**Background**

A car maker needs a ride height sensor. It reports how far an axle is compressed, so that the car can level its headlamps or air springs. It sits by the wheel between subframe and control arm, is fitted once, and is never serviced.

**Goals**

- Measure 85 mm of suspension travel, and bear 10 mm more at each end without harm.
- Last 5,000 driving hours at about one movement a second.
- Run on 5 V over three wires and return a voltage. A voltage near either rail must mean a fault.
- Weigh under 200 g.
- Make 200,000 a year. This is a mass-market part, and cost matters greatly.

**Constraints**

- Subframe: a 3 mm wall with an M6 thread. From the thread's centre on the sensor's side, X runs through the wall, Y up along it and Z outward. The wall's outer edge is at Z = 39, with an open notch 7 mm wide and 5 mm deep at Y = 38. The wall ends at Y = 45.
- The part fixed to the subframe, without plug and moving parts, may cover 80 × 80 mm of wall and stand 50 mm off it.
- Control arm: an upright 6.5 mm hole through a 15 mm pad, with a 7 × 6 mm slot centred 12 mm outward and 2 mm aside. The only free spot for a moving attachment is 57 mm outward of the hole and 29 mm aside. It travels at X = 59, Z = 64, from Y = -3 to Y = -88.
- Harness plug: three-way, keyed, for 1.5 × 0.6 mm blades at 4 mm pitch.
- Loads: a hand pulls any moving part with 50 N in any direction; the plug is pushed home with 75 N.
- Environment: -40 to +105 °C, salt, grit and spray; IP67 with the plug in.
- The maker is a car parts supplier with machining, pressing, cold forming, moulding, joining and electronics lines. It buys castings, rubber, springs, coatings and standard parts.

## Design

**Turning 85 mm of travel into a signal**

With the overrun, the attachment point moves 105 mm along a line 59 mm from the wall's near face. A sliding-rod sensor would need a body longer than 105 mm and would be over 210 mm long when extended. The subframe side gives me 80 mm, and a sliding rod seal would face the grit. A lever on a short shaft, driven by a link with a ball joint at each end, needs only a rotary seal, and the joints take up the difference between the lever's arc and the arm's line.

Five thousand hours at one movement a second is 18 million movements. A wiper on a resistive track would rub through all of them, in the small band where the car normally rides. I use a magnet on the shaft and a Hall angle chip facing it, with no contact. The chip spreads 0.25 to 4.75 V over 100°, or 45 mV a degree, which leaves both rails free to signal faults.

**Lever, link and the dead point**

The lever is 55 mm between centres and the link 88 mm. The link slopes 21° outward to reach Z = 64, so its length in the lever's plane is 88 cos 21° = 82 mm. Over 100° the lever's ball moves 55 (sin 67° + sin 33°) = 81 mm along the line of travel. The link's change of slant adds 82 (cos 26.5° - cos 48.2°) = 19 mm. That makes 99 mm. A 45 mm lever would give about 85 mm on the same line, with no margin for tolerances.

Lever and link must never line up, or the lever could flip. At the far end of the measured range they are still 30° apart. A tab on the bracket stops the lever 13° later. The suspension's own bump stops must act before that, because the tab is there for hands and not for the car's weight.

The lever's ball hangs back toward the housing, so that the link's force crosses the shaft within the length of its bearing. Only the link's slope then tilts the shaft.

**Keeping water from the board**

One shaft seal between road and circuit would have to stay perfect for the life of the car. Instead I close the board's chamber completely. A cover is laser welded over the back, and a thin cap is welded over the shaft's inner end. The magnet works through the cap's 0.85 mm floor. The shaft seal, a bought 8 × 16 × 4 with two lips, then protects only the bearing. Behind it is a well of grease, and a skirt on the lever's hub reaches into the tower's mouth to keep spray off.

**Pieces and how they are made**

*Housing, cover, cap.* PBT-GF30, which hardly swells in the wet, injection moulded. Cover and cap are of a laser-transparent black grade. The housing pulls along the shaft, with one slide for the plug's shroud, so the chamber has no undercuts and carries 0.7° of draft. Terminals and M5 brass inserts are moulded in. The inserts stand 0.1 mm proud, so the screws clamp metal on metal and the plastic cannot creep loose.

*Bearing.* A bought oiled bronze bush, 6 × 10 × 10, pressed in against a shoulder. The shaft's journal is 5.96 mm, which gives 0.04 mm of play. The shaft is 316 stainless, so that it does not draw the magnet's field aside; it is cold headed, rolled and ground.

*Lever.* PA6-GF30 moulded straight over the shaft's knurl and groove, with its ball in one piece. Pockets keep the sections thin.

*Link.* Two equal acetal sockets in a sawn 12 × 1 mm stainless tube, dimpled into notches in their shanks. Each mouth is 9.6 mm over a 10 mm ball, so it snaps on and stays. The seat is 10.15 mm, to run free when the stud is plated, the lever's ball is swollen or the acetal is cold.

*Brackets.* Ears moulded on the housing would have to reach 8 mm past its back to the thread and hold an M6 clamp load in hot plastic. I use pressed S355 strip, 2.5 mm thick, for both brackets. At 200,000 a year a progressive die pays, and holes, hook and stop tab come in the same strokes. The body bracket is electrocoated and the arm bracket zinc flaked. The arm bracket carries a riveted steel ball stud and a pressed-in M6 bolt, which leaves only a nut to fit at the control arm.

*Bought.* Bush, seal, inserts, screws, magnet, thrust washer and shaft clip, most in standard sizes.

**Order of assembly**

1. Mould the housing round terminals and inserts; press in the bush from inside and the greased seal from outside.
2. Screw on the body bracket. This comes before the lever, which sweeps over the screws.
3. Mould the lever on the shaft and bond in the magnet. Pass the shaft through seal and bush, then fit washer and clip from the chamber.
4. Weld the cap. Stake and solder the board. Weld the cover and test for leaks.
5. Dimple the tube on both sockets. Rivet the stud and press the bolt into the arm bracket.
6. Grease the sockets and press them on their balls. Program zero and slope through the plug.

**Check against the brief**

- *85 mm of travel:* met, 99 mm.
- *10 mm of overrun:* met. Past the required ends there are about 12 mm before the lever meets the tab, which leaves only 2 mm for mounting errors, and 20 mm before the socket reaches the plug.
- *50 N by hand:* met on paper in the metal except at the stop tab, to be tested in the plastic.
  - Body bracket, with the lever swung away from the wall before the link is fitted: 50 × 77 N mm just below a bend 16.2 mm wide (16.9 mm³) is 228 MPa, against 355.
  - Arm bracket: the foot twists at 50 × 57 / (0.3 × 15 × 2.5²) = 101 MPa in shear, against about 205.
  - Stop tab: not shown. Against it the hand's pull grows to 50 × 55 / 17 = 162 N, and the plate beside the tab narrows to about 5 mm. Its bending and twist have to be worked out.
  - Shaft: 50 × 55 N mm gives 132 MPa at the journal. If all of it passed the 5 mm anchoring groove it would be 224 MPa, against 450 for 316 cold-worked to class 70.
  - Lever: I estimate 60 MPa at the arm's root, to be tested hot and damp.
  - Sockets: I estimate several hundred newtons to pull one off, also to be tested.
  - Bush: only its press fit holds it when the lever is pushed toward the housing, also to be tested.
- *75 N on the plug:* met on paper. It acts 22 mm from the flange and twists it at 1,650 / (0.3 × 16.2 × 2.5²) = 54 MPa in shear, against about 205.
- *Under 200 g:* met, about 170 g.
- *Room on the subframe:* met, 68 × 60 mm of wall and 42 mm off it.
- *Interfaces:* the hook sits in the notch and the tongue in the arm's slot. The M6 bolt has 23 mm beyond the bracket before its point, enough for the 15 mm pad and a nut. The keyed shroud holds three 1.5 × 0.6 mm blades at 4 mm pitch; its fit must be checked on the plug's drawing.
- *Free spot on the control arm:* missed. The ball sits 57 mm outward of the hole but only about 17 mm aside, not 29. The arm bracket's foot must grow by 12 mm, with bolt and tongue moved along.
- *5 V, three wires, fault voltage:* missed so far. Three terminals lead to the board, but after a lost link nothing swings the lever to a fault voltage. The circuit is not drawn yet either: the chip's voltage limits, its filter and the resistor that pulls a broken signal wire to a rail have to be worked out, and then its voltages are to be tested.
- *IP67, temperature, salt, grit, spray, 5,000 hours:* to be tested. The seal's NBR is commonly rated only to 100 °C, so a rubber for -40 to +105 °C has to be found first.
- *Cost:* not costed, which must be done before tools are ordered. The pieces suit high-volume tools, and the rest is mostly standard.

The weak spots come from my own choices and stay open:

- With a plug as large as the shroud, the lever turns only 58° from its middle on that side before the socket meets it, and 63° on the other. A car that needs 60° both ways is not served.
- The lever's ball lets the socket tilt about 26°, and the link's slope already uses 21°.
- The free-running joints cost about 0.15 mm each way, or 0.16° at the lever in mid-travel and 0.3° at the far end; wear and tolerances will add to it.
- I estimate only 1 to 2 mm between the link and either bracket or the wall's end at the closest points of the travel, so tolerances and play have to be added up for this car, and another car's geometry must be checked.
- The mounting bolt takes a slim socket wrench only.
- Nothing returns the lever. If the link is lost, the reading may still look valid, and the headlamps could dazzle oncoming drivers or the air springs set the car at a wrong height. Before release the sensor must get a return spring that swings a freed lever past the overrun, where the chip has to give a fault voltage. The model does not have this spring yet. Its torque has to beat the seal's drag at -40 °C and the weight of a link left hanging on the lever. Its wire has to last 18 million movements in salt and grit, and the room for it between tower and screw heads is a ring only about 3 mm wide and 6 mm high. The chip's fault threshold has to be set closely too, as only about 6° lie between the end of the overrun and the tab on one side or the plug on the other.

design.py (build123d, millimetres) builds the pieces and their assembly, and ends with product, the parts list, where each made piece names the folder of its shop programs. Its other words: bodies: what moves as one, the first standing still; joins: how the copies of a body hold; joints: a tree, each at 0 in the pose drawn; holds_by: the pair that keeps a setting, or hand, or load; stops: copies that meet at the end of a range; order: each copy with the way it comes from, and how far; show: about six seconds of the product at work; stands: false if it is held, hung or bolted down; mounted: what a wall, door or bench holds; set: formed after fitting; part_of: the larger machine; yearly: how many are made in a year; spec: the ratings, loads, sizes and flows of such a product; turn: leaves its place by turning.

FILE: design.py
"""Ride height sensor: a Hall angle sensor on a bracket, with a lever and a ball-joint link to the control arm."""
import math

from build123d import *


# Housing. The sensor's pieces share one frame: z along the shaft from the housing's back, y toward the connector.
DRAFT, WALL = 0.7, 2.5
BOX_W, BOX_BOTTOM, BOX_TOP, BOX_DEPTH = 26, -13, 26, 21.5
SEAM_Z, SEAM_STEP, TOP_STEP = 17, 0.1, 0.3
FLOOR_Z, PLUG_Y = BOX_DEPTH - 2, BOX_TOP - TOP_STEP
RIB, RIB_END, RAMP_END, WEB_X, WEB_Y, LUG_L, LUG_H = 1.5, 12, 16, 9.2, 5, 4.5, 3.5
SCREW_X, SCREW_Y = 12.5, 13
SCREWS = [(-SCREW_X, -SCREW_Y), (SCREW_X, SCREW_Y)]
BOSS_D, BOSS_TOP_D, BOSS_Z = 10.5, 9, 25
HUB_D, HUB_Z, TOWER_Z = 21, 32, 31.7
INSERT_D, INSERT_BODY_D, INSERT_L, INSERT_PROUD, CORE_D = 7, 6.4, 14, 0.1, 5.4  # M5 brass inserts, on which the bracket bears
BUSH_Z, BUSH_D, BUSH_L = 15, 10, 10  # oiled sintered bush 6 x 10 x 10, pressed in up to a shoulder
CRUSH_RIBS, CRUSH_D, CRUSH_GRIP = 8, 0.9, 0.05  # the ribs that grip it
SEAL_Z, SEAL_BORE, SEAL_D, SEAL_L = 26.5, 8, 16, 4  # seat for a radial shaft seal 8 x 16 x 4
GREASE_BORE, GREASE_D = 13, 15.2  # grease well behind the seal
SLEEVE_D, SPIGOT_D, SCALLOP_R = 15.7, 11.9, 5.2
COVER_T, COVER_PLAY, LEDGE = 1.2, 0.15, 1.4
CAP_Z, CAP_SEAT_Z, CAP_T = 8.2, 16, 0.85  # the cap walls the rotor off from the board
WELD_W, WELD_H, MELT = 0.9, 0.3, 0.2  # weld ribs under cover and cap, and how far they melt down into the groove beside them

# Connector and board
SHROUD_W, SHROUD_H, SHROUD_WALL, SHROUD_END, SHROUD_DRAFT, PLUG_Z = 22.5, 16.5, 1.25, 46.5, 0.55, 9.2
SHROUD_STEP, SHROUD_STEP_DEPTH, SHROUD_BLEND = 0.7, 9, 0.6
KEY_R, KEY_WALL, KEY_SIDE, KEY_DEPTH = 2.8, 1.05, 3.3, 6
LATCH_W, LATCH_H, LATCH_L, LATCH_Y = 3, 1.3, 5, 37  # nose for the plug's latch
PIN_PITCH, PIN_T, PIN_R, TAIL_Y, TAIL_W = 4, 0.6, 1.8, 20.5, 1  # three 1.5 mm tab terminals
PINS, PIN_RIB_W, PIN_RIB_L = [-PIN_PITCH, 0, PIN_PITCH], 2.8, 5.4
BOARD_Z, BOARD_T, BOARD_GAP, TAIL_HOLE = 4.5, 1.6, 0.6, 1.4
POSTS, POST_D, POST_L = [(-7.7, 14.5), (-7.3, -7.3), (7.7, -7)], 3, 2.6
PEG_D, PEG_L, PEG_HEAD_D, PEG_HEAD_H = 1.5, 2.6, 2.6, 0.5  # heat-staked over the board

# Shaft
TIP_D, TIP_Z = 4, 40.7
SHAFT_D, JOURNAL_D, SHAFT_Z, TRACK_Z, TRACK_END = 6, 5.96, 9.9, BUSH_Z + BUSH_L, 33
ANCHOR_D, ANCHOR_Z, ANCHOR_L, KNURL_END = 5, 34, 1.2, 38.5  # the groove and knurl that the lever is moulded into
WASHER_BORE, WASHER_D, WASHER_T, END_FLOAT = 6.1, 10, 0.5, 0.2
CLIP_BORE, CLIP_D, CLIP_T, CLIP_GAP = 5, 11, 0.7, 4.1  # DIN 6799 size 5
CLIP_Z = BUSH_Z - WASHER_T - END_FLOAT - CLIP_T
MAGNET_D, MAGNET_T, MAGNET_Z = 4, 2.5, 9.4

# Lever
LEVER_R, LEVER_TIP_D, LEVER_BACK, LEVER_SEAM, LEVER_FRONT = 55, 14, 34, 35, 40
DISC_D, DISC_Z, GROOVE_D, NOSE_R = 13, 41, 17.8, 2.3
LEVER_RIM, LEVER_RIB, CROSS_RIB, POCKET_END, POCKET_DEPTH = 1.7, 1.4, 1.8, 46.5, 3.5
RING_Y, RING_D, RING_BORE = 38, 8.8, 5.8
STAR_Y, STAR_D, STAR_L, STAR_ANGLE = 23.5, 7, 36, 30
WELL_D, WELL_DEPTH, GATE_D = 4.2, 2.5, 1.6
BALL_D, BALL_Z, NECK_D, NECK_FLARE, HOLLOW_D, HOLLOW_FLOOR_D = 10, 24.3, 6.5, 2.5, 9.2, 6
SLOT_Y, SLOT_L, SLOT_W, SLOT_DEPTH = 48.6, 10, 1.6, 3  # cores the arm's thick end from behind
SKIRT_D, SKIRT_T, SKIRT_L = 15.4, 1, 1.1

# Link: x along the tube from the lever's ball, z out of a socket's mouth
LINK_L, TUBE_D, TUBE_WALL, TUBE_START = 88, 12, 1, 11
DIMPLE_X, DIMPLE_R, DIMPLE_DEPTH = 18, 5, 1.6
SOCKET_D, SOCKET_FACE, SOCKET_SEAM, FUNNEL_D = 16.5, 4.5, 0.15, 11.8
SEAT_D, MOUTH_D, MOUTH_Z = 10.15, 9.6, 2.2  # runs free on a DIN 71803 ball of 10, also when plated, swollen or cold
SUMP_D, SUMP_DEPTH = 4, 5.5  # holds grease
SHANK_D, SHANK_END, FLUTE_W, CORE_X, CORE_L, CORE_W = 9.8, 26, 2.5, 7.65, 7, 1.7
STUD_NECK_D, STUD_NECK_Z, COLLAR_D, COLLAR_Z, EAR_Z = 5.5, 7, 13, 9.8, 12.5
RIVET_D, RIVET_HEAD_D, RIVET_HEAD_H = 6, 7.8, 1.3
BOLT_D, BOLT_L, BOLT_POINT, BOLT_TIP_D, BOLT_TIP_L = 6, 31, 5, 3.4, 0.8
BOLT_HEAD_D, BOLT_HEAD_H, BOLT_NECK_D, BOLT_HOLE = 12, 2.2, 6.35, 6.3
SCREW_D, SCREW_L, SCREW_HEAD_D, SCREW_HEAD_H, RECESS_D, RECESS_DEPTH = 5, 12, 8.5, 3.7, 4.5, 1.9

# Body bracket. Sheet faces are corners (x, y, radius), anticlockwise.
# A bend is (x, y, heading, span across it, angle, inside radius).
PLATE_T, PLATE_R, SCREW_HOLE, PAD, CLEAR_R = 2.5, 2, 5.3, 6.2, 11.3
PAD_X, PAD_Y, SPINE_X, SILL_Y = SCREW_X + PAD, SCREW_Y + PAD, 17.8, -15.3
STOP_Y, STOP_R, STOP_HALF, STOP_L = -16.5, 2.5, 5, 15
FLANGE_X, FLANGE_Y, FLANGE_TIP = 19, 3, 38.5
HOOK_X, HOOK_Y, HOOK_HALF, HOOK_L = -3.5, 29, 3, 3
JIG_HOLE, JIG_HOLE_D = (5.2, 23.5), 3.6
FIXING_HOLE, FIXING_HOLE_D = (31, -8.8), 6.6  # clearance for the car's M6 bolt
STOP_BEND = (0, STOP_Y, -90, (-STOP_HALF, STOP_HALF), 90, STOP_R)
FLANGE_BEND = (FLANGE_X, 0, 0, (FLANGE_Y, PAD_Y), -90, PLATE_R)
HOOK_BEND = (HOOK_X, HOOK_Y, 180, (-HOOK_HALF, HOOK_HALF), 40, PLATE_R)
PLATE = [(-PAD_X, PAD - SCREW_Y, 6), (-PAD_X, -PAD_Y, 6), (-9.8, -PAD_Y, 3.5), (-7.7, SILL_Y, 1.3),
         (-STOP_HALF, SILL_Y, 1), (-STOP_HALF, STOP_Y), (STOP_HALF, STOP_Y), (STOP_HALF, SILL_Y, 1),
         (SPINE_X, SILL_Y, 11), (SPINE_X, FLANGE_Y, 1), (FLANGE_X, FLANGE_Y), (FLANGE_X, PAD_Y),
         (SCREW_X - PAD, PAD_Y, 6), (SCREW_X - PAD, 10.4, 5), (CLEAR_R, 5.4, 3), (CLEAR_R, -CLEAR_R, CLEAR_R),
         (-4.6, -CLEAR_R, 10.5), (-9, PAD - SCREW_Y, 2)]
FLANGE = [(0, FLANGE_Y), (3, FLANGE_Y, 2), (24, -16, 8), (46, -16, 7.5),
          (1.5, FLANGE_TIP, 1.5), (-2, FLANGE_TIP, 1.5), (-2, HOOK_Y + HOOK_HALF, 1), (HOOK_X, HOOK_Y + HOOK_HALF), (HOOK_X, HOOK_Y - HOOK_HALF),
          (-2.5, HOOK_Y - HOOK_HALF, 0.9), (-2.5, 21.8, 1), (1.4, 21.8, 1.25), (1.4, PAD_Y, 1.25), (0, PAD_Y)]
STOP = [(0, -STOP_HALF), (STOP_L, -STOP_HALF, 1.2), (STOP_L, STOP_HALF, 1.2), (0, STOP_HALF)]
HOOK = [(0, -HOOK_HALF), (HOOK_L, -HOOK_HALF, 2), (HOOK_L, HOOK_HALF, 2), (0, HOOK_HALF)]

# Arm bracket
ARM_T, ARM_W, EAR_L = 2.5, 15, 8
FOOT_X, FOOT_Y, BOLT_X = 67, 18, 11
TONGUE_X, TONGUE_Y, TONGUE_HALF, TONGUE_L = 9, 9, 3, 3  # keeps the bracket from turning on the control arm
EDGE, END_R = ARM_W / 2, 7.3
WEB_BEND = (EAR_L, 0, 0, (-EDGE, EDGE), -93, ARM_T)
FOOT_BEND = (FOOT_X, FOOT_Y, 90, (-EDGE, EDGE), -50, ARM_T)
TONGUE_BEND = (TONGUE_X, TONGUE_Y, 90, (-TONGUE_HALF, TONGUE_HALF), 90, ARM_T)
EAR = [(-EDGE, EDGE, END_R), (-EDGE, -EDGE, END_R), (EAR_L, -EDGE), (EAR_L, EDGE)]
WEB = [(0, -EDGE), (FOOT_X + EDGE, -EDGE, 7), (FOOT_X + EDGE, FOOT_Y), (FOOT_X - EDGE, FOOT_Y), (FOOT_X - EDGE, EDGE, 8), (0, EDGE)]
FOOT = [(0, -EDGE), (BOLT_X + EDGE, -EDGE, END_R), (BOLT_X + EDGE, EDGE, 5), (TONGUE_X + TONGUE_HALF, EDGE, 1.3),
        (TONGUE_X + TONGUE_HALF, TONGUE_Y), (TONGUE_X - TONGUE_HALF, TONGUE_Y), (TONGUE_X - TONGUE_HALF, EDGE, 1.3), (0, EDGE)]
TONGUE = [(0, -TONGUE_HALF), (TONGUE_L, -TONGUE_HALF, 1.5), (TONGUE_L, TONGUE_HALF, 1.5), (0, TONGUE_HALF)]

# Terminal: one edge of the blade with its anchor, and of the solder tail
PIN_BEND = (0, 0, 0, (-TAIL_W / 2, TAIL_W / 2), -90, PIN_R)
BLADE_EDGE = [(0, TAIL_W / 2), (-1.3, TAIL_W / 2, 0.3), (-1.3, 1.2, 0.3), (-2.3, 1.2, 0.3), (-2.3, 0.75), (-10, 0.75), (-11, 0.45)]
TAIL_EDGE = [(0, -TAIL_W / 2), (3.7, -TAIL_W / 2), (4.3, -0.3)]
BLADE, TAIL = (edge + [(x, -y, *r) for x, y, *r in edge[::-1]] for edge in (BLADE_EDGE, TAIL_EDGE))

AXIS_HEIGHT, HOUSING_TILT, LINK_DOWN, LINK_OUT, STUD_ROLL, ARM_TURN = 24, 33, 17, 21, 25, 93
LOW, HIGH = (Align.CENTER, Align.CENTER, Align.MIN), (Align.CENTER, Align.CENTER, Align.MAX)


def outline(corners):
    """A face from corners (x, y) or (x, y, radius)."""
    with BuildSketch() as sketch:
        Polygon(*[c[:2] for c in corners], align=None)
        for x, y, radius in (c for c in corners if len(c) == 3):
            fillet(sketch.vertices().sort_by_distance((x, y))[0], radius)
    return sketch.sketch


def spin(corners, mode=Mode.ADD):
    """Revolves a half section (r, z) about z."""
    revolve(Plane.XZ * outline(corners), Axis.Z, mode=mode)


def level(z):
    return Plane.XY.offset(z)


def across(y):
    """The plane square to the connector at y, with its origin on the connector's axis."""
    return Plane((0, y, PLUG_Z), x_dir=(1, 0, 0), z_dir=(0, 1, 0))


def past(plane, t, fold):
    """The plane of the sheet's underside beyond a bend."""
    x, y, heading, _, angle, radius = fold
    centre = t + radius if angle > 0 else -radius
    return Plane(plane.location * Pos(x, y) * Rot(0, 0, heading) * Pos(0, 0, centre) * Rot(0, -angle, 0) * Pos(0, 0, -centre))


def sheet(plane, t, corners, holes=()):
    """Adds a flat face with its holes (place, diameter)."""
    extrude(plane * outline(corners), t, dir=plane.z_dir)
    for place, d in holes:
        with Locations(plane.location * Pos(*place)):
            Cylinder(d / 2, t, align=LOW, mode=Mode.SUBTRACT)


def flange(plane, t, fold, corners, holes=()):
    """Adds a bend and the face beyond it, and gives that face's plane."""
    x, y, heading, (left, right), angle, radius = fold
    root = Plane(plane.location * Pos(x, y) * Rot(0, 0, heading))
    hinge = Axis(root.from_local_coords((0, 0, t + radius if angle > 0 else -radius)), root.y_dir * (-1 if angle > 0 else 1))
    revolve(root.location * Pos(0, (left + right) / 2, t / 2) * Rot(0, 90, 0) * Face.make_rect(t, right - left), hinge, abs(angle))
    sheet(past(plane, t, fold), t, corners, holes)
    return past(plane, t, fold)


def chamber(grow=0):
    """The outline of the electronics chamber, scalloped round the screw bosses."""
    with BuildSketch() as sketch:
        with Locations((0, (PLUG_Y + BOX_BOTTOM) / 2)):
            Rectangle(BOX_W - 2 * (WALL - grow), PLUG_Y - BOX_BOTTOM - 2 * (WALL - grow))
        with Locations(*SCREWS):
            Circle(SCALLOP_R - grow, mode=Mode.SUBTRACT)
        fillet(sketch.vertices(), 1)
    return sketch.sketch


def terminal_places():
    return [Pos(x, TAIL_Y + PIN_T / 2 + PIN_R, PLUG_Z - PIN_T / 2) * Rot(0, 0, -90) for x in PINS]


def moulded_in():
    return [*[Pos(x, y, BOSS_Z) * make_insert() for x, y in SCREWS], *[place * make_terminal() for place in terminal_places()]]


def make_housing(staked=True, pockets=True):
    """As moulded, its pegs are pointed and its weld ribs stand higher; the pockets are the room of the terminals and the inserts."""
    side, front, over, top = BOX_W / 2, BOX_W / 2 - SEAM_STEP, BOX_TOP + 1, BOSS_Z - INSERT_PROUD
    hub, sleeve, spigot, bush, seal = HUB_D / 2, SLEEVE_D / 2, SPIGOT_D / 2, BUSH_D / 2 + 0.03, SEAL_D / 2
    melt = 0 if staked else MELT
    with BuildPart() as room:
        extrude(chamber(), FLOOR_Z)
        draft(room.faces().filter_by(Axis.Z, reverse=True), Plane.XY, DRAFT)
        fillet(room.edges().group_by(Axis.Z)[-1], 0.6)
    with BuildPart() as housing:
        # box and screw bosses, drafted both ways from the seam
        for x, boss_d, end in ((side, BOSS_D, 0), (front, BOSS_TOP_D, BOX_DEPTH)):
            with BuildSketch(level(SEAM_Z)) as plan:
                add(outline([(-x, BOX_BOTTOM), (x, BOX_BOTTOM, 2), (x, over), (-x, over)]))
                with Locations(*SCREWS):
                    Circle(boss_d / 2)
                fillet([v for v in plan.vertices() if any(math.dist((v.X, v.Y), s) < boss_d for s in SCREWS)
                        and (abs(abs(v.X) - x) < 0.01 or abs(v.Y - BOX_BOTTOM) < 0.01 and v.X > -x)], 1.5)
            extrude(amount=end - SEAM_Z, taper=DRAFT)
        # boss tops, the ramped rib with its web to the tower, and the rib and lug along the other side
        with BuildSketch(level(SEAM_Z)):
            with Locations(*SCREWS):
                Circle(BOSS_TOP_D / 2)
            add(outline([(-front, -SCREW_Y), (RIB - front, -SCREW_Y), (RIB - front, -WEB_Y), (-WEB_X, -WEB_Y),
                         (-WEB_X, WEB_Y), (RIB - front, WEB_Y), (RIB - front, RAMP_END), (-front, RAMP_END)]))
            add(outline([(front - RIB, SCREW_Y), (front, SCREW_Y), (front, over), (front - RIB, over)]))
        extrude(amount=top - SEAM_Z, taper=DRAFT)
        ramp = outline([(RAMP_END, BOX_DEPTH), (RAMP_END, BOSS_Z), (RIB_END, BOSS_Z)])
        extrude(Plane.YZ * ramp, side, dir=(-1, 0, 0), mode=Mode.SUBTRACT)
        with Locations((front - RIB / 2, BOX_TOP, top)):
            Box(RIB - 2 * (top - SEAM_Z) * math.tan(math.radians(DRAFT)), 2 * LUG_L, LUG_H, align=LOW)
        # bearing tower
        spin([(0, FLOOR_Z), (hub + 1.3, FLOOR_Z), (hub + 1.3, BOX_DEPTH), (hub + 0.1, BOX_DEPTH, 1), (hub - 0.1, TOWER_Z, 0.4), (0, TOWER_Z)])
        # end face, stepped under the connector
        split(bisect_by=across(BOX_TOP), keep=Keep.BOTTOM)
        with Locations((0, BOX_TOP, 0)):
            Box(2 * BOX_W, 2 * TOP_STEP, FLOOR_Z + TOP_STEP, align=LOW, mode=Mode.SUBTRACT)
        # chamber, rebate and weld rib for the cover, bush sleeve with spigot and weld rib for the cap, board posts and terminal ribs
        add(room.part, mode=Mode.SUBTRACT)
        extrude(chamber(LEDGE), COVER_T - melt, mode=Mode.SUBTRACT)
        extrude(chamber(LEDGE) - chamber(WELD_W), COVER_T + WELD_H + melt * WELD_W / (LEDGE - WELD_W), mode=Mode.SUBTRACT)
        spin([(0, BUSH_Z), (spigot, BUSH_Z), (spigot, CAP_SEAT_Z + WELD_H + melt), (sleeve - WELD_W, CAP_SEAT_Z + WELD_H + melt),
              (sleeve - WELD_W, CAP_SEAT_Z - melt), (sleeve, CAP_SEAT_Z - melt), (sleeve + 0.05, FLOOR_Z), (0, FLOOR_Z)])
        with BuildSketch(level(FLOOR_Z)):
            with Locations(*[Pos(*post) * Rot(0, 0, to_wall) * Pos(POST_L / 2, 0) for post, to_wall in zip(POSTS, (180, 225, 0))]):
                SlotCenterToCenter(POST_L, POST_D)
        extrude(amount=BOARD_Z + BOARD_T - FLOOR_Z, taper=DRAFT)
        with Locations(*[(x, y, BOARD_Z) for x, y in POSTS]):
            Cylinder(PEG_D / 2, BOARD_T, align=LOW)
            if staked:
                Cylinder(PEG_HEAD_D / 2, PEG_HEAD_H, align=HIGH)
            else:
                Cone(PEG_D / 4, PEG_D / 2, PEG_L, align=HIGH)
        with BuildSketch(level(FLOOR_Z)):
            with Locations(*[(x, TAIL_Y + (PIN_RIB_L - PIN_RIB_W) / 2) for x in PINS]):
                RectangleRounded(PIN_RIB_W, PIN_RIB_L, 0.6)
        extrude(amount=PLUG_Z - PIN_T - PIN_R - FLOOR_Z, taper=DRAFT)
        # the seats of bush and seal with their lead-ins, the grease well, and the cores behind the inserts
        spin([(0, BUSH_Z), (bush + 0.12, BUSH_Z), (bush, TRACK_Z), (SEAL_BORE / 2 + 0.25, TRACK_Z), (SEAL_BORE / 2 + 0.25, SEAL_Z),
              (GREASE_BORE / 2 - 0.06, SEAL_Z), (GREASE_BORE / 2, BOX_DEPTH, 0.4), (GREASE_D / 2, BOX_DEPTH, 0.4), (GREASE_D / 2 + 0.06, SEAL_Z),
              (seal, SEAL_Z), (seal, SEAL_Z + SEAL_L), (seal + 0.4, TOWER_Z), (0, TOWER_Z)], Mode.SUBTRACT)
        with Locations((0, 0, BUSH_Z + 1)), PolarLocations((BUSH_D + CRUSH_D) / 2 - CRUSH_GRIP, CRUSH_RIBS):
            Cylinder(CRUSH_D / 2, BUSH_L - 1, align=LOW)
            Cone(CRUSH_D / 4, CRUSH_D / 2, 0.8, align=HIGH)
        with Locations(*SCREWS):
            Cone(CORE_D / 2 + 0.12, CORE_D / 2, BOSS_Z - INSERT_L, align=LOW, mode=Mode.SUBTRACT)
            Cylinder(SCREW_D / 2, BOSS_Z, align=LOW, mode=Mode.SUBTRACT)
        # connector shroud: round at one end, keyed by two cored square corners at the other
        w, h = SHROUD_W / 2, SHROUD_H / 2
        extrude(across(PLUG_Y) * outline([(-w, -h, h - 0.2), (w, -h, KEY_R), (w, h, KEY_R), (-w, h, h - 0.2)]),
                SHROUD_END - PLUG_Y, taper=SHROUD_DRAFT)
        fillet(housing.faces().filter_by(Axis.Y).sort_by_distance((0, PLUG_Y, 0))[0].inner_wires().edges(), SHROUD_BLEND)
        step_y = SHROUD_END - SHROUD_STEP_DEPTH
        for start, end, wall in ((SHROUD_END, step_y, SHROUD_WALL), (step_y, PLUG_Y, SHROUD_WALL + SHROUD_STEP)):
            with BuildSketch(across(start)):
                SlotOverall(SHROUD_W - 2 * wall, SHROUD_H - 2 * wall)
            extrude(amount=end - start, taper=SHROUD_DRAFT, mode=Mode.SUBTRACT)
        u, v = w - KEY_WALL, h - KEY_WALL
        with BuildSketch(across(SHROUD_END)):
            add(outline([(u, v, 1.7), (u - KEY_SIDE, v, 0.45), (u, v - KEY_SIDE, 0.45)]))
            mirror(about=Plane.XZ)
        extrude(amount=-KEY_DEPTH, taper=SHROUD_DRAFT, mode=Mode.SUBTRACT)
        root, crest = PLUG_Z - h + 0.5, PLUG_Z - h - LATCH_H
        nose = outline([(LATCH_Y, root), (LATCH_Y, crest), (LATCH_Y + 1, crest), (LATCH_Y + LATCH_L, root)])
        extrude(Plane.YZ * nose, LATCH_W / 2, both=True)
        if pockets:
            add(moulded_in(), mode=Mode.SUBTRACT)
    return housing.part


def make_cover():
    with BuildPart() as cover:
        extrude(chamber(LEDGE - COVER_PLAY), COVER_T)
    return cover.part


def make_rotor_cap():
    bore, flange_z = SPIGOT_D / 2 + 0.1, CAP_SEAT_Z - CAP_T
    with BuildPart() as cap:
        spin([(0, CAP_Z), (bore + CAP_T - 0.1, CAP_Z, 1.2), (bore + CAP_T, flange_z), (SLEEVE_D / 2, flange_z), (SLEEVE_D / 2, CAP_SEAT_Z),
              (bore, CAP_SEAT_Z), (bore - 0.1, CAP_Z + CAP_T, 0.4), (0, CAP_Z + CAP_T)])
    return cap.part


def board_outline(inset=0):
    return chamber(-BOARD_GAP - inset)

def make_board():
    with BuildPart() as board:
        with BuildSketch():
            add(board_outline())
            with Locations(*POSTS):
                Circle(PEG_D / 2 + 0.1, mode=Mode.SUBTRACT)
            with Locations(*[(x, TAIL_Y) for x in PINS]):
                Circle(TAIL_HOLE / 2, mode=Mode.SUBTRACT)
        extrude(amount=BOARD_T)
    return board.part


def make_terminal():
    with BuildPart() as terminal:
        sheet(Plane.XY, PIN_T, BLADE)
        flange(Plane.XY, PIN_T, PIN_BEND, TAIL)
    return terminal.part

def shaft_section(stock=0):
    """Magnet cup, journal, the collar that is thrust face and seal track, knurl, and the tip that shows in the hub."""
    # The knurl is drawn plain, at its blank's diameter
    cup, journal, track, knurl, tip = MAGNET_D / 2 + 0.05, JOURNAL_D / 2 + stock, SEAL_BORE / 2 + stock, SHAFT_D / 2, TIP_D / 2
    floor, shoulder = MAGNET_Z + MAGNET_T, TRACK_Z - stock
    return [(0, floor), (cup, floor), (cup, SHAFT_Z), (journal - 0.2, SHAFT_Z), (journal, SHAFT_Z + 0.4), (journal, shoulder),
            (track - 0.25, shoulder), (track, shoulder + 0.9), (track, TRACK_END - 0.3), (track - 0.3, TRACK_END), (knurl, TRACK_END),
            (knurl, KNURL_END), (tip, KNURL_END + 1.5), (tip, TIP_Z), (0, TIP_Z)]


SHAFT_GROOVES = [(CLIP_BORE, CLIP_Z, CLIP_Z + CLIP_T + 0.05), (ANCHOR_D, ANCHOR_Z, ANCHOR_Z + ANCHOR_L)]


def make_shaft():
    with BuildPart() as shaft:
        spin(shaft_section())
        for d, start, end in SHAFT_GROOVES:
            spin([(d / 2, start), (SHAFT_D, start), (SHAFT_D, end), (d / 2, end)], Mode.SUBTRACT)
    return shaft.part


def lever_plan(inset=0):
    """The tapered arm, tangent to its hub and its tip."""
    hub, tip = HUB_D / 2 - inset, LEVER_TIP_D / 2 - inset
    s = (hub - tip) / LEVER_R
    c = math.sqrt(1 - s * s)
    with BuildSketch() as plan:
        with BuildLine():
            ThreePointArc((-hub * c, hub * s), (0, -hub), (hub * c, hub * s))
            Line((hub * c, hub * s), (tip * c, LEVER_R + tip * s))
            ThreePointArc((tip * c, LEVER_R + tip * s), (0, LEVER_R + tip), (-tip * c, LEVER_R + tip * s))
            Line((-tip * c, LEVER_R + tip * s), (-hub * c, hub * s))
        make_face()
    return plan.sketch


def lever_pockets():
    """What the spine, the ring, the cross rib and the two diagonals leave open."""
    with BuildSketch() as field:
        add(lever_plan(LEVER_RIM))
        split(bisect_by=Plane.XZ.offset(-POCKET_END))
        Circle(HUB_D / 2, mode=Mode.SUBTRACT)
        Rectangle(LEVER_RIB, 2 * LEVER_R, mode=Mode.SUBTRACT)
        with Locations((0, RING_Y)):
            Circle(RING_D / 2, mode=Mode.SUBTRACT)
            Rectangle(HUB_D, CROSS_RIB, mode=Mode.SUBTRACT)
        with Locations((0, STAR_Y)):
            Circle(STAR_D / 2, mode=Mode.SUBTRACT)
            for angle in (STAR_ANGLE, -STAR_ANGLE):
                Rectangle(LEVER_RIB, STAR_L, rotation=angle, mode=Mode.SUBTRACT)
    with BuildSketch() as pockets:
        for face in field.faces().filter_by(lambda f: f.area > 4):
            add(Face(face.outer_wire().offset_2d(-0.5).offset_2d(0.5)))
        with Locations((0, RING_Y)):
            Circle(RING_BORE / 2)
    return pockets.sketch


def make_lever(pocket=True):
    """Moulded over the shaft, whose room is the pocket."""
    hub, disc, groove, skirt, neck = HUB_D / 2, DISC_D / 2, GROOVE_D / 2, SKIRT_D / 2, NECK_D / 2
    with BuildPart() as lever:
        for height in (LEVER_FRONT - LEVER_SEAM, LEVER_BACK - LEVER_SEAM):
            with BuildSketch(level(LEVER_SEAM)):
                add(lever_plan())
            extrude(amount=height, taper=1)
        fillet(lever.edges().group_by(Axis.Z)[-1], 1.3)
        fillet(lever.edges().group_by(Axis.Z)[0], 0.8)
        # the nose is rounded more than the sides
        nose = LEVER_TIP_D / 2 + 2
        waste = outline([(0, LEVER_FRONT + 0.05), (nose, LEVER_FRONT + 0.05, NOSE_R), (nose, LEVER_SEAM), (nose + 1, LEVER_SEAM), (nose + 1, DISC_Z), (0, DISC_Z)])
        revolve(Pos(0, LEVER_R - 2) * (Plane.XZ * waste), Axis((0, LEVER_R - 2, 0), (0, 0, 1)), 180, mode=Mode.SUBTRACT)
        # hub, with a skirt that keeps spray off the seal; the groove round its disc; the dimple over the shaft's tip
        lip = HUB_Z - SKIRT_L
        spin([(0, HUB_Z), (skirt - SKIRT_T, HUB_Z), (skirt - SKIRT_T, lip), (skirt, lip), (skirt, HUB_Z), (hub - 0.1, HUB_Z, 0.8),
              (hub - 0.05, LEVER_SEAM), (disc, LEVER_SEAM), (disc, DISC_Z), (0, DISC_Z)])
        spin([(disc + 0.1, LEVER_SEAM), (groove - 0.1, LEVER_SEAM), (groove, DISC_Z), (disc - 0.05, DISC_Z)], Mode.SUBTRACT)
        with Locations((0, 0, DISC_Z)):
            Cylinder(TIP_D / 2, DISC_Z - TIP_Z, align=HIGH, mode=Mode.SUBTRACT)
        # pockets, and the gate's stub in its well
        with BuildSketch(level(LEVER_FRONT)):
            add(lever_pockets())
        extrude(amount=-POCKET_DEPTH, taper=1, mode=Mode.SUBTRACT)
        with Locations((0, STAR_Y, LEVER_FRONT - WELL_DEPTH)):
            Cylinder(WELL_D / 2, WELL_DEPTH, align=LOW, mode=Mode.SUBTRACT)
            Cone(GATE_D / 2 + 0.1, GATE_D / 2, DISC_Z - LEVER_FRONT + WELL_DEPTH, align=LOW)
        with BuildSketch(Plane((0, SLOT_Y, LEVER_BACK))):
            SlotOverall(SLOT_L, SLOT_W)
        extrude(amount=SLOT_DEPTH, taper=1, mode=Mode.SUBTRACT)
        # ball on its neck, cored from a drop-shaped hollow in the front
        with Locations((0, LEVER_R, BALL_Z)):
            Sphere(BALL_D / 2)
            Cylinder(neck, LEVER_BACK - BALL_Z, align=LOW)
        with Locations((0, LEVER_R, LEVER_BACK - NECK_FLARE)):
            Cone(neck, neck + NECK_FLARE / 2, NECK_FLARE, align=LOW)
        with Locations((0, LEVER_R, BALL_Z - 2)):
            Cone(1.2, 1.5, LEVER_FRONT - BALL_Z + 2, align=LOW, mode=Mode.SUBTRACT)
        for z, d in ((LEVER_FRONT, HOLLOW_D), (LEVER_BACK + 1, HOLLOW_FLOOR_D)):
            with BuildSketch(Plane((0, LEVER_R, z))):
                corner, radius = d / math.sqrt(2), 0.49 * d
                add(outline([(0, -corner, d / 8), (corner, 0, radius), (0, corner, radius), (-corner, 0, radius)]))
        loft(mode=Mode.SUBTRACT)
        if pocket:
            add(make_shaft(), mode=Mode.SUBTRACT)
    return lever.part


def dimples(places, grow=0):
    """The round punches that crimp the tube from both sides."""
    z = TUBE_D / 2 - DIMPLE_DEPTH + DIMPLE_R
    return [Solid.make_cylinder(DIMPLE_R + grow, 2 * TUBE_D, Plane((x, -TUBE_D, side * z), z_dir=(0, 1, 0)))
            for x in places for side in (1, -1)]


def make_socket():
    outer, rim, mouth = SOCKET_D / 2, SOCKET_D / 2 - 0.6, MOUTH_D / 2
    collar, shank = TUBE_D / 2 - 0.2, SHANK_D / 2
    with BuildPart() as socket:
        # dome, and the band round the mouth, set back at the seam
        Sphere(outer)
        split(bisect_by=Plane.XY, keep=Keep.BOTTOM)
        spin([(0, 0), (outer - SOCKET_SEAM, 0), (rim, SOCKET_FACE, 0.5), (0, SOCKET_FACE)])
        # collar
        revolve(outline([(0, 0), (SHANK_END, 0), (SHANK_END, shank - 0.8), (SHANK_END - 1.5, shank), (TUBE_START, shank),
                         (TUBE_START, collar), (0, collar)]), Axis.X)
        spin([(0, SOCKET_FACE), (rim, SOCKET_FACE), (TUBE_START - 0.2, TUBE_D / 2), (0, TUBE_D / 2)], Mode.SUBTRACT)
        add(dimples([DIMPLE_X], TUBE_WALL), mode=Mode.SUBTRACT)
        for side in (1, -1):
            with BuildSketch(level(side)):
                with Locations(((TUBE_START + SHANK_END - 1) / 2, 0)):
                    RectangleRounded(SHANK_END - TUBE_START - 3, FLUTE_W, 1)
            extrude(amount=side * outer, taper=-1, mode=Mode.SUBTRACT)
        with BuildSketch(level(MOUTH_Z)):
            with Locations((CORE_X, 0)):
                SlotOverall(CORE_L, CORE_W, rotation=90)
        extrude(amount=-MOUTH_Z - outer, taper=-1, mode=Mode.SUBTRACT)
        # seat with its grease pocket, behind a mouth that snaps over the ball
        Sphere(SEAT_D / 2, mode=Mode.SUBTRACT)
        Cylinder(SUMP_D / 2, SUMP_DEPTH, align=HIGH, mode=Mode.SUBTRACT)
        spin([(0, 0), (mouth, 0), (mouth, MOUTH_Z), (FUNNEL_D / 2, SOCKET_FACE), (0, SOCKET_FACE)], Mode.SUBTRACT)
    return socket.part


def make_tube(crimped=True):
    places = [DIMPLE_X, LINK_L - DIMPLE_X] if crimped else []
    with BuildPart() as bore:
        with BuildSketch(Plane.YZ):
            Circle(TUBE_D / 2 - TUBE_WALL)
        extrude(amount=LINK_L)
        for punch in dimples(places, TUBE_WALL):
            add(punch, mode=Mode.SUBTRACT)
    with BuildPart() as tube:
        with BuildSketch(Plane.YZ.offset(TUBE_START)):
            Circle(TUBE_D / 2)
        extrude(amount=LINK_L - 2 * TUBE_START)
        add([bore.part, *dimples(places)], mode=Mode.SUBTRACT)
    return tube.part


def stud_section(tail=None):
    """Ball, neck, collar and riveted head; with tail, the plain shank that stands so far proud before riveting."""
    neck, collar, rivet, head = STUD_NECK_D / 2, COLLAR_D / 2, RIVET_D / 2, RIVET_HEAD_D / 2
    top, crown = EAR_Z + ARM_T, EAR_Z + ARM_T + RIVET_HEAD_H
    riveted = [(rivet, top), (head, top), (head - 0.3, crown, 0.9), (1.8, crown), (0, top + 0.5)]
    with BuildSketch() as section:
        Circle(BALL_D / 2)
        split(bisect_by=Plane.YZ)
        add(outline([(0, 0), (neck, 0), (neck, STUD_NECK_Z, 2), (neck + 1.2, COLLAR_Z, 2), (collar, COLLAR_Z, 0.4), (collar, EAR_Z, 0.4),
                     (rivet, EAR_Z), *([(rivet, top + tail), (0, top + tail)] if tail else riveted)]))
        fillet(section.vertices().sort_by_distance((neck, BALL_D / 2))[0], 2)
    return section.sketch


def make_ball_stud(tail=None):
    with BuildPart() as stud:
        revolve(Plane.XZ * stud_section(tail), Axis.Z)
    return stud.part


def bolt_section(d=BOLT_D):
    """An M6 press-in bolt with a knurled neck and a lead-in point."""
    # The knurl's crests stand 0.2 a side over the hole; it is drawn plain, at its blank's diameter
    head, neck = BOLT_HEAD_D / 2, BOLT_NECK_D / 2
    return [(0, -BOLT_HEAD_H), (head - 0.5, -BOLT_HEAD_H), (head, 0.5 - BOLT_HEAD_H), (head, 0), (neck, 0), (neck, ARM_T - 0.3),
            (BOLT_D / 2, ARM_T), (d / 2, ARM_T + 0.6), (d / 2, BOLT_L - BOLT_POINT), (BOLT_TIP_D / 2, BOLT_L - BOLT_TIP_L), (0, BOLT_L)]


def make_fixing_bolt():
    with BuildPart() as bolt:
        spin(bolt_section())
    return bolt.part


def make_body_bracket():
    with BuildPart() as bracket:
        sheet(Plane.XY, PLATE_T, PLATE, [(place, SCREW_HOLE) for place in SCREWS])
        flange(Plane.XY, PLATE_T, STOP_BEND, STOP)
        seat = flange(Plane.XY, PLATE_T, FLANGE_BEND, FLANGE, [(JIG_HOLE, JIG_HOLE_D), (FIXING_HOLE, FIXING_HOLE_D)])
        flange(seat, PLATE_T, HOOK_BEND, HOOK)
    return bracket.part


def make_arm_bracket():
    with BuildPart() as bracket:
        sheet(Plane.XY, ARM_T, EAR, [((0, 0), RIVET_D + 0.1)])
        web = flange(Plane.XY, ARM_T, WEB_BEND, WEB)
        foot = flange(web, ARM_T, FOOT_BEND, FOOT, [((BOLT_X, 0), BOLT_HOLE)])
        flange(foot, ARM_T, TONGUE_BEND, TONGUE)
    return bracket.part


def make_screw():
    """ISO 14580 M5 x 12, hexalobular socket 25."""
    shank, head = SCREW_D / 2, SCREW_HEAD_D / 2
    with BuildPart() as screw:
        spin([(0, -SCREW_L), (shank - 0.5, -SCREW_L), (shank, 0.5 - SCREW_L), (shank, 0), (head, 0), (head, SCREW_HEAD_H, 0.6), (0, SCREW_HEAD_H)])
        with BuildSketch(level(SCREW_HEAD_H)) as recess:
            Circle(RECESS_D / 2)
            with PolarLocations(RECESS_D / 2 + 0.2, 6):
                Circle(0.8, mode=Mode.SUBTRACT)
            fillet(recess.vertices(), 0.25)
        extrude(amount=-RECESS_DEPTH, mode=Mode.SUBTRACT)
    return screw.part


def make_bush():
    with BuildPart() as bush:
        Cylinder(BUSH_D / 2, BUSH_L, align=LOW)
        Hole(SHAFT_D / 2)
    return bush.part


def make_insert():
    """Its head takes the clamp load; three knurled bands and the grooves between them anchor it."""
    bore, head, body, groove = SCREW_D / 2, INSERT_D / 2, INSERT_BODY_D / 2, INSERT_BODY_D / 2 - 0.3
    with BuildPart() as insert:
        spin([(bore, 0), (bore, -INSERT_L), (body, -INSERT_L), (body, -1.5), (head, -1.5), (head, 0)])
        for z in (-5, -11):
            spin([(groove, z), (head, z), (head, z + 1), (groove, z + 1)], Mode.SUBTRACT)
    return insert.part


def make_shaft_seal():
    """Sealing lip and dust lip, drawn as free, with grease between them."""
    shaft, seat = SEAL_BORE / 2, SEAL_D / 2
    with BuildPart() as seal:
        spin([(seat - 0.9, 0), (seat - 0.1, 0), (seat + 0.1, 0.6), (seat + 0.1, SEAL_L), (shaft - 0.1, SEAL_L), (shaft - 0.1, SEAL_L - 0.3),
              (shaft + 0.5, 3), (shaft + 0.5, 2.2), (shaft - 0.25, 1.2), (shaft + 0.4, 0.4), (shaft + 1.2, 0.4), (shaft + 1.2, 3), (seat - 0.9, 3)])
    return seal.part


def make_thrust_washer():
    with BuildPart() as washer:
        Cylinder(WASHER_D / 2, WASHER_T, align=LOW)
        Hole(WASHER_BORE / 2)
    return washer.part


def make_clip():
    with BuildPart() as clip:
        with BuildSketch():
            Circle(CLIP_D / 2)
            Circle(CLIP_BORE / 2, mode=Mode.SUBTRACT)
            Rectangle(CLIP_D, CLIP_GAP, align=(Align.MIN, Align.CENTER), mode=Mode.SUBTRACT)
        extrude(amount=CLIP_T)
    return clip.part


def make_magnet():
    with BuildPart() as magnet:
        Cylinder(MAGNET_D / 2, MAGNET_T, align=LOW)
        chamfer(magnet.edges().filter_by(GeomType.CIRCLE), 0.15)
    return magnet.part


LEVER = Plane((0, 0, AXIS_HEIGHT), x_dir=(0, 1, 0), z_dir=(1, 0, 0)).location
SENSOR = LEVER * Rot(0, 0, HOUSING_TILT)
LINK = LEVER * Pos(0, LEVER_R, BALL_Z) * Rot(0, 0, -LINK_DOWN) * Rot(0, -LINK_OUT, 0)
STUD = LINK * Pos(LINK_L, 0, 0) * Rot(STUD_ROLL, 0, 0)
ARM = STUD * Pos(0, 0, EAR_Z) * Rot(0, 0, ARM_TURN)
SOCKETS = [LINK, LINK * Pos(LINK_L, 0, 0) * Rot(0, 0, 180)]
BOLT = ARM * past(past(Plane.XY, ARM_T, WEB_BEND), ARM_T, FOOT_BEND).location * Pos(BOLT_X, 0, 0)

if __name__ == "__main__":
    terminal, insert, socket, screw = make_terminal(), make_insert(), make_socket(), make_screw()
    assembly = Compound(children=[
        SENSOR * make_housing(),  # Housing-1
        *[SENSOR * place * terminal for place in terminal_places()],  # Terminal
        *[SENSOR * Pos(x, y, BOSS_Z) * insert for x, y in SCREWS],  # Insert
        SENSOR * make_cover(),  # Cover-1
        SENSOR * make_rotor_cap(),  # Rotor cap-1
        SENSOR * Pos(0, 0, BOARD_Z) * make_board(),  # Board-1
        SENSOR * Pos(0, 0, BUSH_Z) * make_bush(),  # Bush-1
        SENSOR * Pos(0, 0, SEAL_Z) * make_shaft_seal(),  # Shaft seal-1
        SENSOR * Pos(0, 0, BOSS_Z) * make_body_bracket(),  # Body bracket-1
        *[SENSOR * Pos(x, y, BOSS_Z + PLATE_T) * screw for x, y in SCREWS],  # Screw
        LEVER * make_shaft(),  # Shaft-1
        LEVER * Pos(0, 0, BUSH_Z - WASHER_T) * make_thrust_washer(),  # Thrust washer-1
        SENSOR * Pos(0, 0, CLIP_Z) * Rot(0, 0, -90) * make_clip(),  # Shaft clip-1
        LEVER * Pos(0, 0, MAGNET_Z) * make_magnet(),  # Magnet-1
        LEVER * make_lever(),  # Lever-1
        LINK * make_tube(),  # Link tube-1
        *[place * socket for place in SOCKETS],  # Ball socket
        STUD * make_ball_stud(),  # Ball stud-1
        ARM * make_arm_bracket(),  # Arm bracket-1
        BOLT * make_fixing_bolt(),  # Fixing bolt-1
    ])


def way(place, x=0, y=0, z=1):
    """A direction of a placed piece, in the product's frame."""
    return list((place * Pos(x, y, z)).position - place.position)


def ride(lever):
    """The joints' angles while the control arm carries the stud along its line of travel."""
    aside = LEVER_R * (math.cos(math.radians(lever + TRAVEL_DOWN)) - math.cos(math.radians(TRAVEL_DOWN)))
    reach = LINK_L * math.cos(math.radians(LINK_OUT))
    slant = math.degrees(math.asin(math.sin(math.radians(TRAVEL_DOWN - LINK_DOWN)) - aside / reach))
    dip = TRAVEL_DOWN - slant - LINK_DOWN
    return {"lever": lever, "lever ball.turn": round(-dip - lever, 1), "arm ball.turn": round(dip, 1)}


OUTWARD, INWARD = [1, 0, 0], [-1, 0, 0]
TERMINALS = ["Terminal-1", "Terminal-2", "Terminal-3"]
MOULDED_IN = [*TERMINALS, "Insert-1", "Insert-2"]
SWING = [-103, 169]  # from one edge of the bracket's tab round to the other
# Fitted, the stud travels on a line that falls TRAVEL_DOWN degrees toward +y, and the chip measures MEASURED degrees each way from MIDDLE.
# That is a stroke of 99; the arm can overrun it by 5 before the lever meets the tab, and by 12 before the socket nears the plug
TRAVEL_DOWN, MIDDLE, MEASURED = 57, -40, 50
product = {
    "name": "Ride height sensor with lever and ball-joint link",
    "yearly": 200000,

    "pieces": {
        "Housing": {"folder": "housing", "material": "PBT-GF30", "finish": "black plastic", "set": True},
        # cover and cap are of the laser-transparent grade, dyed black without soot (Ultradur LUX B4300 G6)
        "Cover": {"folder": "cover", "material": "PBT-GF30", "finish": "black plastic"},
        "Rotor cap": {"folder": "rotor_cap", "material": "PBT-GF30", "finish": "black plastic"},
        "Terminal": {"folder": "terminal", "material": "phosphor bronze", "finish": "tin"},
        "Board": {"folder": "board", "material": "FR4", "finish": "green plastic"},
        "Shaft": {"folder": "shaft", "material": "stainless steel 316", "finish": "stainless steel"},
        "Lever": {"folder": "lever", "material": "PA6-GF30", "finish": "black plastic"},
        "Ball socket": {"folder": "ball_socket", "material": "acetal (POM)", "finish": "black plastic"},
        "Link tube": {"folder": "link_tube", "material": "stainless steel 304", "finish": "stainless steel", "set": True},
        # the stud's plating is sealed zinc-nickel
        "Ball stud": {"folder": "ball_stud", "material": "cold-heading steel C10C", "finish": "zinc steel", "set": True},
        "Arm bracket": {"folder": "arm_bracket", "material": "structural steel S355", "finish": "zinc steel"},
        "Fixing bolt": {"folder": "fixing_bolt", "material": "bolt steel 23MnB4", "finish": "zinc steel"},
        "Body bracket": {"folder": "body_bracket", "material": "structural steel S355", "finish": "black paint"},
        "Screw": {"bought": "ISO 14580 cheese head screw M5x12, 8.8, with locking patch", "material": "steel", "finish": "zinc steel",
                  "threads": [{"male": True, "d": SCREW_D, "pitch": 0.8, "from": [0, 0, 0], "to": [0, 0, -SCREW_L]}]},
        "Insert": {"bought": "knurled brass mould-in insert M5x14, head 7", "material": "brass", "finish": "brass",
                   "threads": [{"male": False, "d": SCREW_D, "pitch": 0.8, "from": [0, 0, 0], "to": [0, 0, -INSERT_L]}]},
        "Bush": {"bought": "oil-impregnated sintered bronze bush 6x10x10", "material": "sintered bronze", "finish": "bronze"},
        "Shaft seal": {"bought": "radial shaft seal 8x16x4 with dust lip, NBR for -40 C", "material": "rubber NBR"},
        "Thrust washer": {"bought": "shim washer 6x10x0.5, A2", "material": "stainless steel 304", "finish": "stainless steel"},
        "Shaft clip": {"bought": "DIN6799 5", "material": "stainless spring steel 301", "finish": "stainless steel"},
        "Magnet": {"bought": "disc magnet 4x2.5, N35SH, magnetised across its diameter", "material": "neodymium",
                   "finish": "nickel", "grams": 0.24},
    },
    "bodies": {
        "frame": ["Housing-1"],
        "lever": ["Lever-1", "Shaft-1", "Magnet-1", "Thrust washer-1", "Shaft clip-1"],
        "link": ["Link tube-1", "Ball socket-1", "Ball socket-2"],
        "arm": ["Ball stud-1", "Arm bracket-1", "Fixing bolt-1"],
    },
    "joins": [
        *[["Housing-1", part, "overmould"] for part in MOULDED_IN],
        ["Bush-1", "Housing-1", "press"],
        ["Shaft seal-1", "Housing-1", "press"],
        *[[pin, "Board-1", "solder"] for pin in TERMINALS],
        ["Cover-1", "Housing-1", "weld"],  # both are laser welded all round, clamped until the rib has melted down
        ["Rotor cap-1", "Housing-1", "weld"],
        ["Housing-1", "Board-1", "stake"],
        ["Magnet-1", "Shaft-1", "glue"],
        ["Lever-1", "Shaft-1", "overmould"],
        ["Shaft clip-1", "Shaft-1", "snap"],
        ["Link tube-1", "Ball socket-1", "crimp"],
        ["Link tube-1", "Ball socket-2", "crimp"],
        ["Ball socket-1", "Lever-1", "snap"],  # both sockets are pressed on for good, and swivel on their balls
        ["Ball socket-2", "Ball stud-1", "snap"],
        ["Ball stud-1", "Arm bracket-1", "stake"],
        ["Fixing bolt-1", "Arm bracket-1", "press"],  # knurled
    ],
    # In the car the control arm drives and holds all three joints; the seal under holds_by only gives some drag
    "joints": [
        {"name": "lever", "type": "hinge", "on": "frame", "moves": "lever", "at": [HUB_Z, 0, AXIS_HEIGHT], "axis": OUTWARD,
         "range": SWING, "holds_by": ["Shaft seal-1", "Shaft-1"]},
        {"name": "lever ball", "type": "ball", "on": "lever", "moves": "link", "at": list(LINK.position), "axis": OUTWARD,
         "range": {"tilt": [-4, 47], "lean": [-15, 15], "turn": [-17, 230]}, "holds_by": "load"},
        {"name": "arm ball", "type": "ball", "on": "link", "moves": "arm", "at": list(STUD.position), "axis": way(STUD),
         "range": {"tilt": [-5, 55], "lean": [-17, 17], "turn": [-175, 22]}, "holds_by": "load"},
    ],
    "stops": [{"joint": "lever", "at": at, "between": ["Lever-1", "Body bracket-1"]} for at in SWING],
    "order": [
        {"put": MOULDED_IN},
        {"put": ["Housing-1"], "from": OUTWARD, "travel": 40},  # it is moulded round them, not pushed on
        {"put": ["Bush-1"], "from": INWARD, "travel": 30},
        {"put": ["Shaft seal-1"], "from": OUTWARD, "travel": 20},  # over a well full of grease
        {"put": ["Body bracket-1"], "from": OUTWARD, "travel": 60},
        {"put": ["Screw-1", "Screw-2"], "from": OUTWARD, "travel": 25},
        {"group": "rotor", "steps": [{"put": ["Shaft-1"]},
                                     {"put": ["Lever-1"], "from": OUTWARD, "travel": 15},  # moulded round it likewise
                                     {"put": ["Magnet-1"], "from": INWARD, "travel": 10}]},
        {"put": ["@rotor"], "from": OUTWARD, "travel": 45},
        {"put": ["Thrust washer-1"], "from": INWARD, "travel": 20},
        {"put": ["Shaft clip-1"], "path": [way(SENSOR, 0, 9, 0), [-20, 0, 0]]},
        {"put": ["Rotor cap-1"], "from": INWARD, "travel": 25},
        {"put": ["Board-1"], "from": INWARD, "travel": 25},  # then staked and soldered
        {"put": ["Cover-1"], "from": INWARD, "travel": 25},
        {"group": "link", "steps": [{"put": ["Link tube-1"]},
                                    {"put": ["Ball socket-1"], "from": way(LINK, -1, 0, 0), "travel": 20},
                                    {"put": ["Ball socket-2"], "from": way(LINK, 1, 0, 0), "travel": 20}]},
        {"put": ["@link"], "from": way(LINK, z=-1), "travel": 12},  # greased, and pressed on with an anvil behind the lever's nose
        {"group": "arm", "steps": [{"put": ["Arm bracket-1"]},
                                   {"put": ["Fixing bolt-1"], "from": way(BOLT, z=-1), "travel": 35},
                                   {"put": ["Ball stud-1"], "from": way(STUD, z=-1), "travel": 10}]},
        {"put": ["@arm"], "from": way(STUD), "travel": 12},
    ],
    "show": [{"move": ride(MIDDLE + angle), "seconds": 1.2} for angle in (0, -MEASURED, 0, MEASURED, -MIDDLE)],
    "stands": False,
    "mounted": ["Body bracket-1"],  # the arm bracket is bolted too, to the moving control arm
    "part_of": "car suspension",
    "spec": {"volts": 5, "watts": 0.06, "ip": 67, "grams": 170, "mates": [["Fixing bolt-1", "M6"]],
             "loads": [{"joint": "lever", "newtons": 50},  # a hand forces it against its stop
                       {"on": "Lever-1", "newtons": 50, "way": [0, 0, 1], "at": list(LINK.position)},  # or pulls on the link
                       {"on": "Housing-1", "newtons": 75, "way": way(SENSOR, 0, -1, 0),  # the plug is pushed home
                        "at": list((SENSOR * Pos(0, PLUG_Y, PLUG_Z)).position)}]},
}
